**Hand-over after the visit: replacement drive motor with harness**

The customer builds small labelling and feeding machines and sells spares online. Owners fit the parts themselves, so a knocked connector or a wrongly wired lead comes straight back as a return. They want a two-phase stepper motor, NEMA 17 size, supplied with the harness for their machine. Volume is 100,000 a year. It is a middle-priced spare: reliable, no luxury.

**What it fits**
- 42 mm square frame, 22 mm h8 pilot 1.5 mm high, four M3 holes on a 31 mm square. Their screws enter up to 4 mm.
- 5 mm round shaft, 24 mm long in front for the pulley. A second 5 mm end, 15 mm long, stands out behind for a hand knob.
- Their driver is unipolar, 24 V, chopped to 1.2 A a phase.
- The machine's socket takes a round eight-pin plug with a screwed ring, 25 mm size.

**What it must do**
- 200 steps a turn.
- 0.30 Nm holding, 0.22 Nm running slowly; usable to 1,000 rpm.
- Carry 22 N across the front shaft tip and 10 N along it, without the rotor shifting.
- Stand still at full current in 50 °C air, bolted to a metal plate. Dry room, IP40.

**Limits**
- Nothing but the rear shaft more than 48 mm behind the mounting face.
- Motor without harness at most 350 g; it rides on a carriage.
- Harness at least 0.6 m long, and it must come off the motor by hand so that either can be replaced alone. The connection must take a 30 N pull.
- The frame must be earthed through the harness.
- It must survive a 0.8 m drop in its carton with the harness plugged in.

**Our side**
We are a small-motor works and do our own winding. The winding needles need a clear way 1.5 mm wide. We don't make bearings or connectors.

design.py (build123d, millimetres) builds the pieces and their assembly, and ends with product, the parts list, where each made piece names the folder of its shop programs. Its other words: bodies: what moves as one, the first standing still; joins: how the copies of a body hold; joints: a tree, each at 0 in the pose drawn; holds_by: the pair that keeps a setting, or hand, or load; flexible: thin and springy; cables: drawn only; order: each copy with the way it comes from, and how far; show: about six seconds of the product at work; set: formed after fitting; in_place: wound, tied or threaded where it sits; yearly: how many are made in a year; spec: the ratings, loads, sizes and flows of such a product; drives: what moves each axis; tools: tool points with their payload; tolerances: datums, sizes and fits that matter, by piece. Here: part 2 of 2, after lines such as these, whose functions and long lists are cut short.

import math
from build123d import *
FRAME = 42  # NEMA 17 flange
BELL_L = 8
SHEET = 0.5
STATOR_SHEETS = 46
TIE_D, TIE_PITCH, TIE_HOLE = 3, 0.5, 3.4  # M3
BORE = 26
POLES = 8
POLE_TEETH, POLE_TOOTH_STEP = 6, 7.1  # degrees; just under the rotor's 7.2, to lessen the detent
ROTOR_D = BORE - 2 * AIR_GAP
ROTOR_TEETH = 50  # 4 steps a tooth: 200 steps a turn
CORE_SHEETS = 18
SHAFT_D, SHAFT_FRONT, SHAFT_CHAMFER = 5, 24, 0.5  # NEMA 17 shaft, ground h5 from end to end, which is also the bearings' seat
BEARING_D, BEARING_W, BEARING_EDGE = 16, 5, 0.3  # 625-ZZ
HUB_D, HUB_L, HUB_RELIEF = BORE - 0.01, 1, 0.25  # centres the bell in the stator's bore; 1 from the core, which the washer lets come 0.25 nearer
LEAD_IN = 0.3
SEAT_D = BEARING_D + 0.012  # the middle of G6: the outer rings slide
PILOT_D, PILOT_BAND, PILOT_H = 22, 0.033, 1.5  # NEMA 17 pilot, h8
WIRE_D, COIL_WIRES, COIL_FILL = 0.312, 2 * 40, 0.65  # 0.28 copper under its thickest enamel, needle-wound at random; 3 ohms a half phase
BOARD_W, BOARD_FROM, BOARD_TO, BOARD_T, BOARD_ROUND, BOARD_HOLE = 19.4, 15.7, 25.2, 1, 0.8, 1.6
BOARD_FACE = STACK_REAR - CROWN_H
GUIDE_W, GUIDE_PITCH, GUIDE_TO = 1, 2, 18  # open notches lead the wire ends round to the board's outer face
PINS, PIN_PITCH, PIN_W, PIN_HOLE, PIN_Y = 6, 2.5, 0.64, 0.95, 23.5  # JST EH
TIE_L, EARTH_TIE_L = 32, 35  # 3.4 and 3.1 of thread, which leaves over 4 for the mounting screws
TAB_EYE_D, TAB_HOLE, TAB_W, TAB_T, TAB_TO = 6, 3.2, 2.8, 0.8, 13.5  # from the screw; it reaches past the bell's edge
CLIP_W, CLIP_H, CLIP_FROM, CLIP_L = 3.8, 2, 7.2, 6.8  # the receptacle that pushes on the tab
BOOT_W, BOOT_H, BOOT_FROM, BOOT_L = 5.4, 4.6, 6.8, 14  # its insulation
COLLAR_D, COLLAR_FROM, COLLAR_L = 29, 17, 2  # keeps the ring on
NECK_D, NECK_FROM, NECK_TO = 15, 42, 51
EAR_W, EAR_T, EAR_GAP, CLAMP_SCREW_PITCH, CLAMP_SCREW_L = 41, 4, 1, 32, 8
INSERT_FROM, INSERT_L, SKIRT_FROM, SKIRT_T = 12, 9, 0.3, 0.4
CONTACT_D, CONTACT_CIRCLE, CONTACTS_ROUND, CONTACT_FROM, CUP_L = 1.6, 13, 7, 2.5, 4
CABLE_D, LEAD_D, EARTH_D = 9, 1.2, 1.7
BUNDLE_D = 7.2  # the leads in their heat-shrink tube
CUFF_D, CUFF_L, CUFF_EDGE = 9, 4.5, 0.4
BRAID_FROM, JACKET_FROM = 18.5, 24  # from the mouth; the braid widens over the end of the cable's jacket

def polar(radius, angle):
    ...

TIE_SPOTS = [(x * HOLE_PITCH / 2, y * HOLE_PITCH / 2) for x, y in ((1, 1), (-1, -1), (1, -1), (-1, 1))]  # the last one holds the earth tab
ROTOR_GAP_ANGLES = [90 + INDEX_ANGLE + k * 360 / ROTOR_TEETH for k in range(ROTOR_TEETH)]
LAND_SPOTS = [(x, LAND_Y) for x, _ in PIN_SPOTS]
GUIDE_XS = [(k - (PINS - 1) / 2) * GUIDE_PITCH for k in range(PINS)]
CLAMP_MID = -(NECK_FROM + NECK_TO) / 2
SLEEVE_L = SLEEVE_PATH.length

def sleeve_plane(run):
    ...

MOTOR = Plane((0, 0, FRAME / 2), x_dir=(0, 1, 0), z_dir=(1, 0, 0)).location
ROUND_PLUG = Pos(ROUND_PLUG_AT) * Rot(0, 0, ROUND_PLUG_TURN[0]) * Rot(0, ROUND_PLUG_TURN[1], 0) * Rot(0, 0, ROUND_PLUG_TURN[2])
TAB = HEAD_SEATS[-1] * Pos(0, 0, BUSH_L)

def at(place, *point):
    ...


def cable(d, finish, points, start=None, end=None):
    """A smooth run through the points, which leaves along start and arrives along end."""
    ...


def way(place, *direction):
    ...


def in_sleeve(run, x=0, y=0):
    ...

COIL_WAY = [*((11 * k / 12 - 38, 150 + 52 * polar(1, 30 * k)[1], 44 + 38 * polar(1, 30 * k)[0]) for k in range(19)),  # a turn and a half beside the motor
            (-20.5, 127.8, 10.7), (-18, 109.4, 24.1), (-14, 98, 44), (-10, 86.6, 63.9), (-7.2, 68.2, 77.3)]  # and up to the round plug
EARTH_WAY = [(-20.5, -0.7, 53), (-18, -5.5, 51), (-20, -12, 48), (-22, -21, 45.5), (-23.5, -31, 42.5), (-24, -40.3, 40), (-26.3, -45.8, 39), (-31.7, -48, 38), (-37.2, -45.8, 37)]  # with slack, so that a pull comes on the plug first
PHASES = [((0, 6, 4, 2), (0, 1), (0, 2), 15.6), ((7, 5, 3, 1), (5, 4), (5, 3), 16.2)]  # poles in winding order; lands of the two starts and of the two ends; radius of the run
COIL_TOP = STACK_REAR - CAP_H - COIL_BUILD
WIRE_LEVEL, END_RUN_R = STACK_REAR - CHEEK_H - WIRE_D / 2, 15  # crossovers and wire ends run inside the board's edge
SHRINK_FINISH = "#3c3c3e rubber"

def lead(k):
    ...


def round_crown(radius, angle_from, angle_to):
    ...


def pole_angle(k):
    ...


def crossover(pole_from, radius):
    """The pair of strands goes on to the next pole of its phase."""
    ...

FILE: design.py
def wire_end(pole_from, land, radius):
    """From its coil round to its notch, up through that, and over the board's outer face to its land."""
    x, outside = GUIDE_XS[land], BOARD_FACE - BOARD_T - WIRE_D / 2
    angle, start = math.degrees(math.acos(x / END_RUN_R)), pole_angle(pole_from) - 5
    run = round_crown(END_RUN_R, start, angle + math.copysign(5, start - angle))[1:]
    notch = [at(MOTOR, x, BOARD_FROM + WIRE_D, WIRE_LEVEL), at(MOTOR, x, GUIDE_TO, outside - WIRE_D / 3)]
    return cable(WIRE_D, "copper", [at(MOTOR, *polar(radius, start), COIL_TOP), *run, *notch, at(MOTOR, *LAND_SPOTS[land], outside)], end=(0, 0, 1))


# Supply: 24 V, chopped to 1.2 A a phase by the host machine's unipolar driver; the host's stop circuit disables that driver.
# Phase A: tap white (pin 1), ends orange (2) and blue (3). Phase B: ends yellow (4) and red (5), tap black (6).
# Each runs from the round plug (5 A) through the cable, its lead (AWG 24), the EH plug (3 A) and the board to four coils in series.
# The frame is bonded to earth through the round plug's seventh pin and the earth tab; the eighth is spare. There is no brake, encoder or sensor.
# The seven cores run on to the round plug's solder cups; past the cuff, they and their heat-shrink tube are drawn as one cable
cables = [
    *[crossover(k, radius) for poles, _, _, radius in PHASES for k in poles[:-1]],
    *[wire_end(k, land, radius) for poles, starts, ends, radius in PHASES for k, lands in ((poles[0], starts), (poles[-1], ends)) for land in lands],
    *[lead(k) for k in range(PINS)],
    cable(EARTH_D, "black plastic", [in_sleeve(CUFF_L, (BUNDLE_D - EARTH_D) / 2 - 0.3), *EARTH_WAY, at(TAB, BOOT_FROM + BOOT_L + 4, 0, TAB_T / 2), at(TAB, CLIP_FROM + CLIP_L + 1, 0, TAB_T / 2)], start=-sleeve_plane(CUFF_L).z_dir, end=way(TAB, -1, 0, 0)),
    cable(BUNDLE_D, SHRINK_FINISH, [in_sleeve(run) for run in (CUFF_L / 2, JACKET_FROM / 2, JACKET_FROM)]),
    cable(CABLE_D, "#a9b8c4 plastic", [*[in_sleeve(JACKET_FROM + (SLEEVE_L - JACKET_FROM) * k / 4) for k in range(5)], *COIL_WAY, at(ROUND_PLUG, 0, 0, -NECK_TO - 15), at(ROUND_PLUG, 0, 0, -NECK_TO), at(ROUND_PLUG, 0, 0, -INSERT_FROM - INSERT_L - CUP_L)]),
]


def copies(name, first, last):
    return [f"{name}-{k}" for k in range(first, last + 1)]


def stacked(names, way_in, travel):
    return [{"put": [names[0]]}, *({"put": [name], "from": way_in, "travel": travel} for name in names[1:])]


AHEAD, BEHIND = [1, 0, 0], [-1, 0, 0]
STACK = [*copies("Stator sheet", 1, STATOR_SHEETS - 1), "Stator end sheet-1"]
CORES = [[*copies("Rotor sheet", 1 + k * (CORE_SHEETS - 1), (k + 1) * (CORE_SHEETS - 1)), f"Rotor end sheet-{k + 1}"] for k in (0, 1)]
COILS = copies("Coil", 1, POLES)
ROUND_PLUG_NAME = "round cable plug, 8 pins, screwed ring, cable clamp, 250 V, 5 A"
HEADER_NAME = "pin header JST B6B-EH-A, 6 pins, 2.5 mm, 250 V, 3 A"
PLUG_NAME = "crimp plug JST EHR-6 with contacts SEH-001T-P0.6, 250 V, 3 A"
RECEPTACLE_NAME = "fully insulated push-on receptacle 2.8 x 0.8, red, 0.5-1.5 mm2"
STEEL = "electrical steel M400-50A"
INSULATION = "PA66 V0, heat-stabilised"

# The fits that keep the rotor in the middle of its air gap: hub in bore, bearing in seat, and the two faces of the gap.
BELL_FITS = {"features": [{"at": [HUB_D / 2, 0, -LEAD_IN], "size": [-0.01, 0.01], "position": 0.02}, {"at": [SEAT_D / 2, 0, BEARING_W / 2], "size": [-0.007, 0.007]}]}
STATOR_FITS = {"features": [{"at": [*polar(BORE / 2, POLE_TOOTH_STEP / 2), SHEET / 2], "size": "H6"}]}
ROTOR_FITS = {"features": [{"at": [*polar(ROTOR_D / 2, ROTOR_GAP_ANGLES[0] + 180 / ROTOR_TEETH), SHEET / 2], "size": "h6"}]}
# The pilot centres the motor in the host machine's 22 H7 bore.
FRONT_BELL_FITS = {"features": [*BELL_FITS["features"], {"at": [PILOT_D / 2, 0, BELL_L + PILOT_H / 2], "size": [-PILOT_BAND, 0]}]}

product = {
    "name": "NEMA 17 hybrid stepper motor with harness",
    "yearly": 100000,
    "pieces": {
        "Front bell": {"folder": "front_bell", "material": "aluminium A380", "finish": "aluminium", "threads": [{"male": False, "d": TIE_D, "pitch": TIE_PITCH, "from": [x, y, 0], "to": [x, y, BELL_L]} for x, y in TIE_SPOTS]},
        "Rear bell": {"folder": "rear_bell", "material": "aluminium A380", "finish": "aluminium"},
        "Stator sheet": {"folder": "stator_sheet", "material": STEEL, "finish": "black paint"},  # only the outside of the finished stack is painted
        "Stator end sheet": {"folder": "stator_end_sheet", "material": STEEL, "finish": "black paint"},
        "Rotor sheet": {"folder": "rotor_sheet", "material": STEEL, "finish": "steel"},
        "Rotor end sheet": {"folder": "rotor_end_sheet", "material": STEEL, "finish": "steel"},
        "Shaft": {"folder": "shaft", "material": "stainless steel 303", "finish": "stainless steel"},
        "Spacer": {"folder": "spacer", "material": "PA6-GF30", "finish": "black plastic"},
        "Front insulator": {"folder": "front_insulator", "material": INSULATION, "finish": "white plastic"},
        "Rear insulator": {"folder": "rear_insulator", "material": INSULATION, "finish": "white plastic", "set": True},
        "Coil": {"bought": "enamelled copper wire 0.28 mm, class 155, wound in place: 2 x 40 turns, 1.2 A", "material": "copper wire", "finish": "copper", "grams": 3},
        "Terminal board": {"folder": "terminal_board", "material": "FR4", "finish": "green plastic"},
        "Socket housing": {"folder": "socket_housing", "material": "PBT-GF30 V0", "finish": "black plastic"},
        "Film ring": {"folder": "film_ring", "material": "PET", "finish": "white plastic"},
        "Label": {"folder": "label", "material": "PET", "finish": "white plastic"},
        "Magnet": {"bought": "ring magnet 24 x 5.2 x 1, neodymium N35SH, 150 C, axially oriented, supplied unmagnetised", "material": "neodymium magnet", "finish": "nickel", "grams": 3.2},
        "Shim": {"bought": "shim ring 5 x 10 x 1, steel, DIN 988", "material": "steel strip, cold rolled", "finish": "steel", "grams": 0.46},
        "Bearing inner ring": {"bought": "BEARING 625"},
        "Bearing outer ring": {"bought": "BEARING 625"},
        "Wave washer": {"bought": "wave spring washer for bearing 625, 15.6 x 12.8 x 0.25, 24 N", "material": "spring steel", "finish": "blackened steel", "grams": 0.1, "flexible": True},
        "Tie screw": {"bought": f"ISO7045 M3x{TIE_L}"},
        "Earth screw": {"bought": f"ISO7045 M3x{EARTH_TIE_L}"},
        "Earth bush": {"bought": "aluminium round spacer 6 x 3.2 x 2.5", "material": "aluminium", "finish": "plain aluminium", "grams": 0.14},
        "Earth tab": {"bought": "straight flat tab 2.8 x 0.8 with M3 hole, 13.5 from hole to tip", "material": "brass, tinned", "finish": "tin", "grams": 0.3},
        "Earth receptacle": {"bought": RECEPTACLE_NAME, "material": "brass, tinned", "finish": "tin", "grams": 0.5},
        "Receptacle sleeve": {"bought": RECEPTACLE_NAME, "material": "PA66", "finish": "#c01822 plastic", "grams": 0.25},
        "Header": {"bought": HEADER_NAME, "material": "PA66", "finish": "white plastic", "grams": 0.2},
        "Header pins": {"bought": HEADER_NAME, "material": "brass, tinned", "finish": "tin", "grams": 0.14},
        "Motor plug": {"bought": PLUG_NAME, "material": "PA66", "finish": "white plastic", "grams": 0.25},
        "Plug contacts": {"bought": PLUG_NAME, "material": "phosphor bronze, tinned", "finish": "tin", "grams": 0.25},
        "Shrink cuff": {"bought": "heat-shrink tube 12/4, polyolefin, 125 C", "material": "polyolefin", "finish": SHRINK_FINISH, "grams": 0.1, "flexible": True},
        "Braid": {"bought": "braided cable sleeve 10 mm, polyester", "material": "polyester", "finish": "black plastic", "grams": 1},
        "Round plug shell": {"bought": ROUND_PLUG_NAME, "material": "zinc alloy, nickel plated", "finish": "nickel", "grams": 55,
                             "threads": [{"male": False, "d": TIE_D, "pitch": TIE_PITCH, "from": [x * CLAMP_SCREW_PITCH / 2, -EAR_GAP / 2, CLAMP_MID], "to": [x * CLAMP_SCREW_PITCH / 2, -EAR_GAP / 2 - EAR_T, CLAMP_MID]} for x in (-1, 1)]},
        "Round plug insert": {"bought": ROUND_PLUG_NAME, "material": "phenolic", "finish": "black plastic", "grams": 4.4},
        "Round plug pins": {"bought": ROUND_PLUG_NAME, "material": "brass, nickel plated", "finish": "nickel", "grams": 3},
        "Coupling ring": {"bought": ROUND_PLUG_NAME, "material": "zinc alloy, nickel plated", "finish": "nickel", "grams": 23},
        "Cable saddle": {"bought": ROUND_PLUG_NAME, "material": "zinc alloy, nickel plated", "finish": "nickel", "grams": 8},
        "Saddle screw": {"bought": f"ISO7045 M3x{CLAMP_SCREW_L}"},
    },
    "bodies": {
        "stator": ["Front bell-1"],
        "rotor": ["Shaft-1", *CORES[0], *CORES[1], "Magnet-1", "Shim-1", "Spacer-1", "Spacer-2", "Bearing inner ring-1", "Bearing inner ring-2"],
        "coupling ring": ["Coupling ring-1"],
    },
    "joins": [
        *[[sheet, "Shaft-1", "press"] for sheet in CORES[0] + CORES[1]],
        ["Magnet-1", CORES[0][0], "glue"], ["Magnet-1", CORES[1][0], "glue"],
        ["Bearing inner ring-1", "Shaft-1", "press"], ["Bearing inner ring-2", "Shaft-1", "press"],  # light, 0.008 at most; thrust goes through the spacers
        *[[coil, insulator, "tie"] for coil in COILS for insulator in ("Front insulator-1", "Rear insulator-1")],  # wound round both
        ["Rear insulator-1", "Terminal board-1", "stake"],
        ["Header pins-1", "Terminal board-1", "solder"],
        ["Film ring-1", "Rear bell-1", "glue"],  # self-adhesive
        ["Plug contacts-1", "Header pins-1", "press"],  # sprung contacts and a friction latch, which a hand unplugs
        ["Earth receptacle-1", "Earth tab-1", "press"],  # sprung too, and pulled off by hand
        ["Label-1", STACK[STATOR_SHEETS // 2], "glue"],  # it sticks to every sheet under it
        *[[screw, "Front bell-1", "glue"] for screw in (*copies("Tie screw", 1, 3), "Earth screw-1")],  # removable thread-locker
    ],
    "joints": [
        {"name": "shaft", "type": "hinge", "on": "stator", "moves": "rotor", "at": [0, 0, FRAME / 2], "axis": AHEAD},
        {"name": "coupling ring", "type": "hinge", "on": "stator", "moves": "coupling ring", "at": list(at(ROUND_PLUG, 0, 0, -COLLAR_FROM)), "axis": list(way(ROUND_PLUG, 0, 0, 1)), "holds_by": "hand"},
    ],
    "drives": [{"joint": "shaft", "by": ["Coil-1", "Magnet-1"], "rated": 0.22, "peak": 0.3, "speed": 6000, "brake": False}],  # all eight coils drive; the torque falls off toward top speed
    "tools": [{"on": "Shaft-1", "at": [SHAFT_FRONT, 0, FRAME / 2], "payload_kg": 2.2}],  # the rated 22 N across the shaft's tip
    "tolerances": {"Front bell": FRONT_BELL_FITS, "Rear bell": BELL_FITS, "Stator sheet": STATOR_FITS, "Stator end sheet": STATOR_FITS, "Rotor sheet": ROTOR_FITS, "Rotor end sheet": ROTOR_FITS},
    "cables": cables,
    "order": [
        {"group": "board", "steps": [{"put": ["Terminal board-1"]}, {"put": ["Header-1", "Header pins-1"], "from": AHEAD, "travel": 5}]},
        {"group": "stator", "steps": [
            *stacked(STACK, AHEAD, 2),
            {"put": ["Front insulator-1"], "from": AHEAD, "travel": 15},
            {"put": ["Rear insulator-1"], "from": BEHIND, "travel": 15},
            {"put": COILS, "in_place": "wound"},
            {"put": ["@board"], "from": BEHIND, "travel": 10},  # staked; the wire ends then go from the wrap posts into its notches and are soldered
            {"put": ["Socket housing-1"], "from": [0, 0, 1], "travel": 10},
        ]},
        {"group": "front core", "steps": stacked(CORES[0], AHEAD, 2)},
        {"group": "rear core", "steps": stacked(CORES[1], BEHIND, 2)},
        # The press holds each core on two guide pins and the shaft's tip on a depth stop; its ram stops on steel, not on the magnet.
        # The rotor, still unmagnetised, is then ground and washed; it is gauged with its spacers and bearings under the preload, the stator with its bells, and the shim is picked.
        {"group": "rotor", "steps": [
            {"put": ["Shaft-1"]},
            {"put": ["@front core"], "from": AHEAD, "travel": 45},
            {"put": ["Magnet-1"], "from": BEHIND, "travel": 40},
            {"put": ["@rear core"], "from": BEHIND, "travel": 40},
            {"put": ["Shim-1"], "from": AHEAD, "travel": 36},
            {"put": ["Spacer-1"], "from": AHEAD, "travel": 36},
            {"put": ["Spacer-2"], "from": BEHIND, "travel": 28},
            {"put": ["Bearing inner ring-1", "Bearing outer ring-1"], "from": AHEAD, "travel": 35},
            {"put": ["Bearing inner ring-2", "Bearing outer ring-2"], "from": BEHIND, "travel": 26},
        ]},
        # The motor is built upward on its rear bell, so the washer lies in its seat; a bush under the bell guides the shaft.
        {"put": ["Rear bell-1"]},
        {"put": ["Film ring-1"], "from": AHEAD, "travel": 10},
        {"put": ["Wave washer-1"], "from": AHEAD, "travel": 10},
        {"put": ["@stator"], "from": AHEAD, "travel": 12},
        {"put": ["@rotor"], "from": AHEAD, "travel": 55},
        {"put": ["Front bell-1"], "from": AHEAD, "travel": 35},
        {"put": copies("Tie screw", 1, 3), "from": BEHIND, "travel": 38},  # held shut and turned over
        {"put": ["Earth bush-1"], "from": BEHIND, "travel": 20},
        {"put": ["Earth tab-1"], "from": BEHIND, "travel": 18},
        {"put": ["Earth screw-1"], "from": BEHIND, "travel": 40},
        # The closed motor is magnetised along its shaft by one pulse of a coil, and tested.
        {"put": ["Label-1"], "from": [0, 0, 1], "travel": 10},
        {"put": ["Motor plug-1", "Plug contacts-1"], "from": AHEAD, "travel": 8},
        {"put": ["Earth receptacle-1", "Receptacle sleeve-1"], "from": [0, -1, 0], "travel": 10},
        {"put": ["Shrink cuff-1"], "in_place": "threaded"},
        {"put": ["Braid-1"], "in_place": "threaded"},
        {"put": ["Round plug shell-1", "Round plug insert-1", "Round plug pins-1", "Coupling ring-1", "Cable saddle-1"], "from": list(way(ROUND_PLUG, 0, 0, 1)), "travel": 30},
        {"put": ["Saddle screw-1", "Saddle screw-2"], "from": list(way(ROUND_PLUG, 0, 1, 0)), "travel": 12},
    ],
    "show": [{"move": {"shaft": 90}, "seconds": 1}, {"move": {"shaft": 180}, "seconds": 1}, {"move": {"shaft": 1260}, "seconds": 2.5, "steady": True}, {"move": {"shaft": 0}, "seconds": 1.5}],
    "spec": {"grams": 385, "volts": 24, "watts": 8.7, "ip": 40, "mates": [["Front bell-1", "NEMA 17"]],
             "loads": [{"on": "Shaft-1", "newtons": 22, "way": [0, 0, -1], "at": [SHAFT_FRONT, 0, FRAME / 2]}, {"on": "Shaft-1", "newtons": 10, "way": BEHIND, "at": [SHAFT_FRONT, 0, FRAME / 2]},
                       {"on": "Header-1", "newtons": 30, "way": AHEAD, "at": list(at(MOTOR, 0, PIN_Y, BOARD_FACE))}]},  # the last: unplugging
}
